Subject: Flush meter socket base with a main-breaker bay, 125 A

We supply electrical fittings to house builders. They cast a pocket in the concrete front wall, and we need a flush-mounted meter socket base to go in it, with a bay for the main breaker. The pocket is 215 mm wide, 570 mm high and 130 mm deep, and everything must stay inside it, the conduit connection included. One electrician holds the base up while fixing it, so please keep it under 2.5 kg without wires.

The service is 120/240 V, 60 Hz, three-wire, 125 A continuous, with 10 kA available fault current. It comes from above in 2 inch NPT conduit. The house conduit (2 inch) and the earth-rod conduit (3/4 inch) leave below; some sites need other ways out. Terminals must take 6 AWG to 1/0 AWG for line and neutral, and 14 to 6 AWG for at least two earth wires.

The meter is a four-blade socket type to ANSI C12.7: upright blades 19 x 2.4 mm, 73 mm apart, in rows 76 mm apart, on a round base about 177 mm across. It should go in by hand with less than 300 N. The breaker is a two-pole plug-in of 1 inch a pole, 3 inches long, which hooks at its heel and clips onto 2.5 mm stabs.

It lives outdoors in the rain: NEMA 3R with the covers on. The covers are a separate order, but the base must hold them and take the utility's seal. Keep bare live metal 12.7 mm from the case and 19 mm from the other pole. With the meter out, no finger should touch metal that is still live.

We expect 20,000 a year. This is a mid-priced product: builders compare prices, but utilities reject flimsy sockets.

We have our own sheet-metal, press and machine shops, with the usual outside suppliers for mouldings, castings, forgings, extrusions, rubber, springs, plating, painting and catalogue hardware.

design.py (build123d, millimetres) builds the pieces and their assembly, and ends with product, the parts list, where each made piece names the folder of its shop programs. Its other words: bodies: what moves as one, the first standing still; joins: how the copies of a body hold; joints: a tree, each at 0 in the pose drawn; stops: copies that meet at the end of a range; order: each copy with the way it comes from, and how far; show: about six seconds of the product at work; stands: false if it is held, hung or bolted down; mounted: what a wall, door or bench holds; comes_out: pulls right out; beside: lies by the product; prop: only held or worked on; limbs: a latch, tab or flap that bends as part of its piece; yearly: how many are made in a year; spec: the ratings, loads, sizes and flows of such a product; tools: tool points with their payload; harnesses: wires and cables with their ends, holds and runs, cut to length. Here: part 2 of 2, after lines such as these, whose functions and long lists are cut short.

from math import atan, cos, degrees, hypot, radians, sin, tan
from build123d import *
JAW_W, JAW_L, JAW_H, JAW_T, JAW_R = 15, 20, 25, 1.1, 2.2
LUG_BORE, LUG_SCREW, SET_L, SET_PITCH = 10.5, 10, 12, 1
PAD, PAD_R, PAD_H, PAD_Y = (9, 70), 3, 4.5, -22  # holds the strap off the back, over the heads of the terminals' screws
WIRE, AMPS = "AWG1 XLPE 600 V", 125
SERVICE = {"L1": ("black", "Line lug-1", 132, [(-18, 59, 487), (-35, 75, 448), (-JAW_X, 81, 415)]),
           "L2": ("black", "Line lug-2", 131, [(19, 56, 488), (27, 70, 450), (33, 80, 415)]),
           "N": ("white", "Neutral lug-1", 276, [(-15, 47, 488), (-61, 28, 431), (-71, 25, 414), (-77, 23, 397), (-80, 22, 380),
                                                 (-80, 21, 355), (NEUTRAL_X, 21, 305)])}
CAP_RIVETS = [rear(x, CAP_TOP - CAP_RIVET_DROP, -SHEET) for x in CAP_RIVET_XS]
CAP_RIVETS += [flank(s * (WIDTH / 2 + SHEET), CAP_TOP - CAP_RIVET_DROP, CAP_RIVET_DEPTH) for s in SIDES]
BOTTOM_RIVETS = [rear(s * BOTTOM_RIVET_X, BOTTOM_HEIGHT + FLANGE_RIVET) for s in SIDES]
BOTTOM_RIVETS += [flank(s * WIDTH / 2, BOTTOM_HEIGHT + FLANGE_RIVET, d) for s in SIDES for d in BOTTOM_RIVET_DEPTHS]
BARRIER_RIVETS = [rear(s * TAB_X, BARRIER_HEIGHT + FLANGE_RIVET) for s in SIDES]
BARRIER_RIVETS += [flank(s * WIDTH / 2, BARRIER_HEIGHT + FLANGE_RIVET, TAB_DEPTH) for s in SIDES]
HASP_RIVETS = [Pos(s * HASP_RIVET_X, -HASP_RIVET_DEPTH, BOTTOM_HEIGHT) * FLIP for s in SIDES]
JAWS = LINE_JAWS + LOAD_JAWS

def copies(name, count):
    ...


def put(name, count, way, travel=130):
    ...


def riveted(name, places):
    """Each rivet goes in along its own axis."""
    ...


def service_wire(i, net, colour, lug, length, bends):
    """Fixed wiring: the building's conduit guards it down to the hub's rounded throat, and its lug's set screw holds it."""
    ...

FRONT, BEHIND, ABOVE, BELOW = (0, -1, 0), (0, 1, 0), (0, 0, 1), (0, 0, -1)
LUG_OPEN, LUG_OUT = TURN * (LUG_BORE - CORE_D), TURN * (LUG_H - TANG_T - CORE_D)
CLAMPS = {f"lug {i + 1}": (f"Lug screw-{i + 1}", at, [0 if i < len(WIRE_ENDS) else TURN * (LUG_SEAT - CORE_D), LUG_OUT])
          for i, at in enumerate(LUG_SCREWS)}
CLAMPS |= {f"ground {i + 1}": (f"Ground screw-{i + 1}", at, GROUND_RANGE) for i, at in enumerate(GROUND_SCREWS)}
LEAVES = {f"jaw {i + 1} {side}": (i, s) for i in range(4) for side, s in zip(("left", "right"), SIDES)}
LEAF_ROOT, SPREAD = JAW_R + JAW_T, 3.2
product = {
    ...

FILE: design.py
    "bodies": {"box": [], **{name: [copy] for name, (copy, _, _) in CLAMPS.items()}},
    "joins": [
        ["Guard-1", "Nut plate-1", "snap"], ["Guard-2", "Nut plate-2", "snap"],
        *[[nut, "Body-1", "press"] for nut in copies("Body nut", 5)], *[[nut, "Cap-1", "press"] for nut in copies("Cap nut", 4)],
        ["Insulator-1", "Barrier-1", "rests"],
        ["Cover screw-1", "Bottom-1", "rests"], ["Cover screw-2", "Bottom-1", "rests"],
    ],
    "joints": [{"name": name, "type": "screw", "on": "box", "moves": name, "at": tuple(at.position), "axis": FRONT, "pitch": SET_PITCH,
                "range": turns, "comes_out": True} for name, (_, at, turns) in CLAMPS.items()],
    "stops": [{"joint": f"lug {i}", "at": 0, "between": [f"Lug screw-{i}", f"Wire end-{i}"]} for i in (1, 2, 3)],
    "limbs": [{"name": name, "of": f"Jaw-{i + 1}", "box": [[min(0, s * JAW_W), -JAW_L, 1.5 * LEAF_ROOT], [max(0, s * JAW_W), JAW_L, 2 * JAW_H]],
               "at": tuple((JAWS[i] * Pos(s * (JAW_W - JAW_T) / 2, 0, LEAF_ROOT)).position), "axis": [0, 0, s], "range": [0, SPREAD]}
              for name, (i, s) in LEAVES.items()],
    "harnesses": [service_wire(i, net, *wire) for i, (net, wire) in enumerate(SERVICE.items())],
    "order": [
        {"put": ["Body-1"]}, put("Body nut", 5, BEHIND),
        {"group": "bottom", "steps": [{"put": ["Bottom-1"]}, put("Hasp", 1, ABOVE), *riveted("Hasp rivet", HASP_RIVETS)]},
        {"put": ["@bottom"], "from": BELOW, "travel": 40}, *riveted("Bottom rivet", BOTTOM_RIVETS),
        {"group": "cap", "steps": [{"put": ["Cap-1"]}, put("Cap nut", 4, BELOW)]},
        {"put": ["@cap"], "from": ABOVE, "travel": 40}, *riveted("Cap rivet", CAP_RIVETS),
        {"group": "barrier", "steps": [{"put": ["Barrier-1"]}, put("Insulator", 1, BEHIND)]},
        {"put": ["@barrier"], "from": FRONT, "travel": 130}, *riveted("Barrier rivet", BARRIER_RIVETS),
        {"group": "neutral", "steps": [
            {"put": ["Neutral strap-1"]}, put("Neutral lug", 2, FRONT), put("Terminal washer", 2, BEHIND), put("Terminal screw", 2, BEHIND),
            put("Ground bar", 1, FRONT), put("Ground bar washer", 1, BEHIND), put("Ground bar screw", 1, BEHIND)]},
        {"put": ["@neutral"], "path": [[0, -PAD_H, 0], [0, 0, -65], [0, -130, 0]]},
        put("Bridge", 1, FRONT), put("Liner", 1, FRONT), put("Bracket", 1, FRONT),
        put("Fixing washer", 5, FRONT), put("Bonding screw", 1, FRONT), put("Bridge screw", 2, FRONT), put("Bracket screw", 2, FRONT),
        *[{"group": f"jaw {i}", "steps": [{"put": [f"Jaw-{i}"]}, {"put": [f"Nut plate-{i}"], "from": BELOW, "travel": 30}]} for i in (1, 2, 3, 4)],
        {"group": "socket", "steps": [
            {"put": ["Block-1"]}, put("Line lug", 2, FRONT), put("Load strap", 2, FRONT),
            *[{"put": [f"@jaw {i}"], "from": FRONT, "travel": 40} for i in (1, 2, 3, 4)],
            put("Jaw bush", 4, BEHIND), put("Jaw washer", 4, BEHIND), put("Jaw screw", 4, BEHIND),
            {"put": ["Left bar-1", "Right bar-1"], "from": BELOW, "travel": 30},
            put("Bar washer", 4, BELOW), put("Bar screw", 4, BELOW), put("Guard", 2, FRONT)]},
        {"put": ["@socket"], "path": [[0, 0, 22], [0, -130, 0]]},
        {"put": ["Fixing washer-6"], "from": FRONT, "travel": 60}, put("Block screw", 1, FRONT),
        put("Gasket", 1, ABOVE), put("Hub", 1, ABOVE), put("Hub seal", 4, ABOVE), put("Hub screw", 4, ABOVE),
        put("Ground screw", 3, FRONT), put("Wall screw", 2, FRONT),
        put("Wire end", 3, ABOVE, 25), put("Lug screw", 4, FRONT), put("Cover screw", 2, ABOVE, 30),
    ],
    "show": [
        {"move": {f"lug {i}": LUG_OPEN for i in (1, 2, 3, 4)}, "seconds": 2},
        {"move": {f"lug {i}": 0 for i in (1, 2, 3, 4)}, "seconds": 2},
        {"move": dict.fromkeys(LEAVES, SPREAD), "seconds": 1},
        {"move": dict.fromkeys(LEAVES, 0), "seconds": 1},
    ],
    "stands": False,
    "beside": copies("Cover screw", 2),
    "mounted": ["Body-1", *copies("Wall screw", 2)],
    "spec": {
        "volts": 240, "amps": AMPS, "hz": 60, "ka": 10, "watts_lost": 12, "cooling": "AN", "grams": 2080,
        "ip": 14,  # NEMA 3R, and only with meter, breaker and covers on; as drawn the front is open
        "mates": [*[[jaw, "socket meter jaw 19x2.4"] for jaw in copies("Jaw", 4)], ["Hub-1", "NPT 2"],
                  ["Left bar-1", "plug-in breaker stab"], ["Right bar-1", "plug-in breaker stab"], ["Bracket-1", "plug-in breaker hooks"]],
        # The block is lifted until its stabs clear the barrier before it is pulled
        "swap": {"pull": FRONT, "grip": "Block-1", "release": "Block screw-1", "live": False, "tools": True},
        "loads": [{"on": "Block-1", "newtons": 250, "way": BEHIND},  # the meter goes in
                  {"on": "Block-1", "newtons": 190, "way": FRONT}],  # and comes out
    },
}
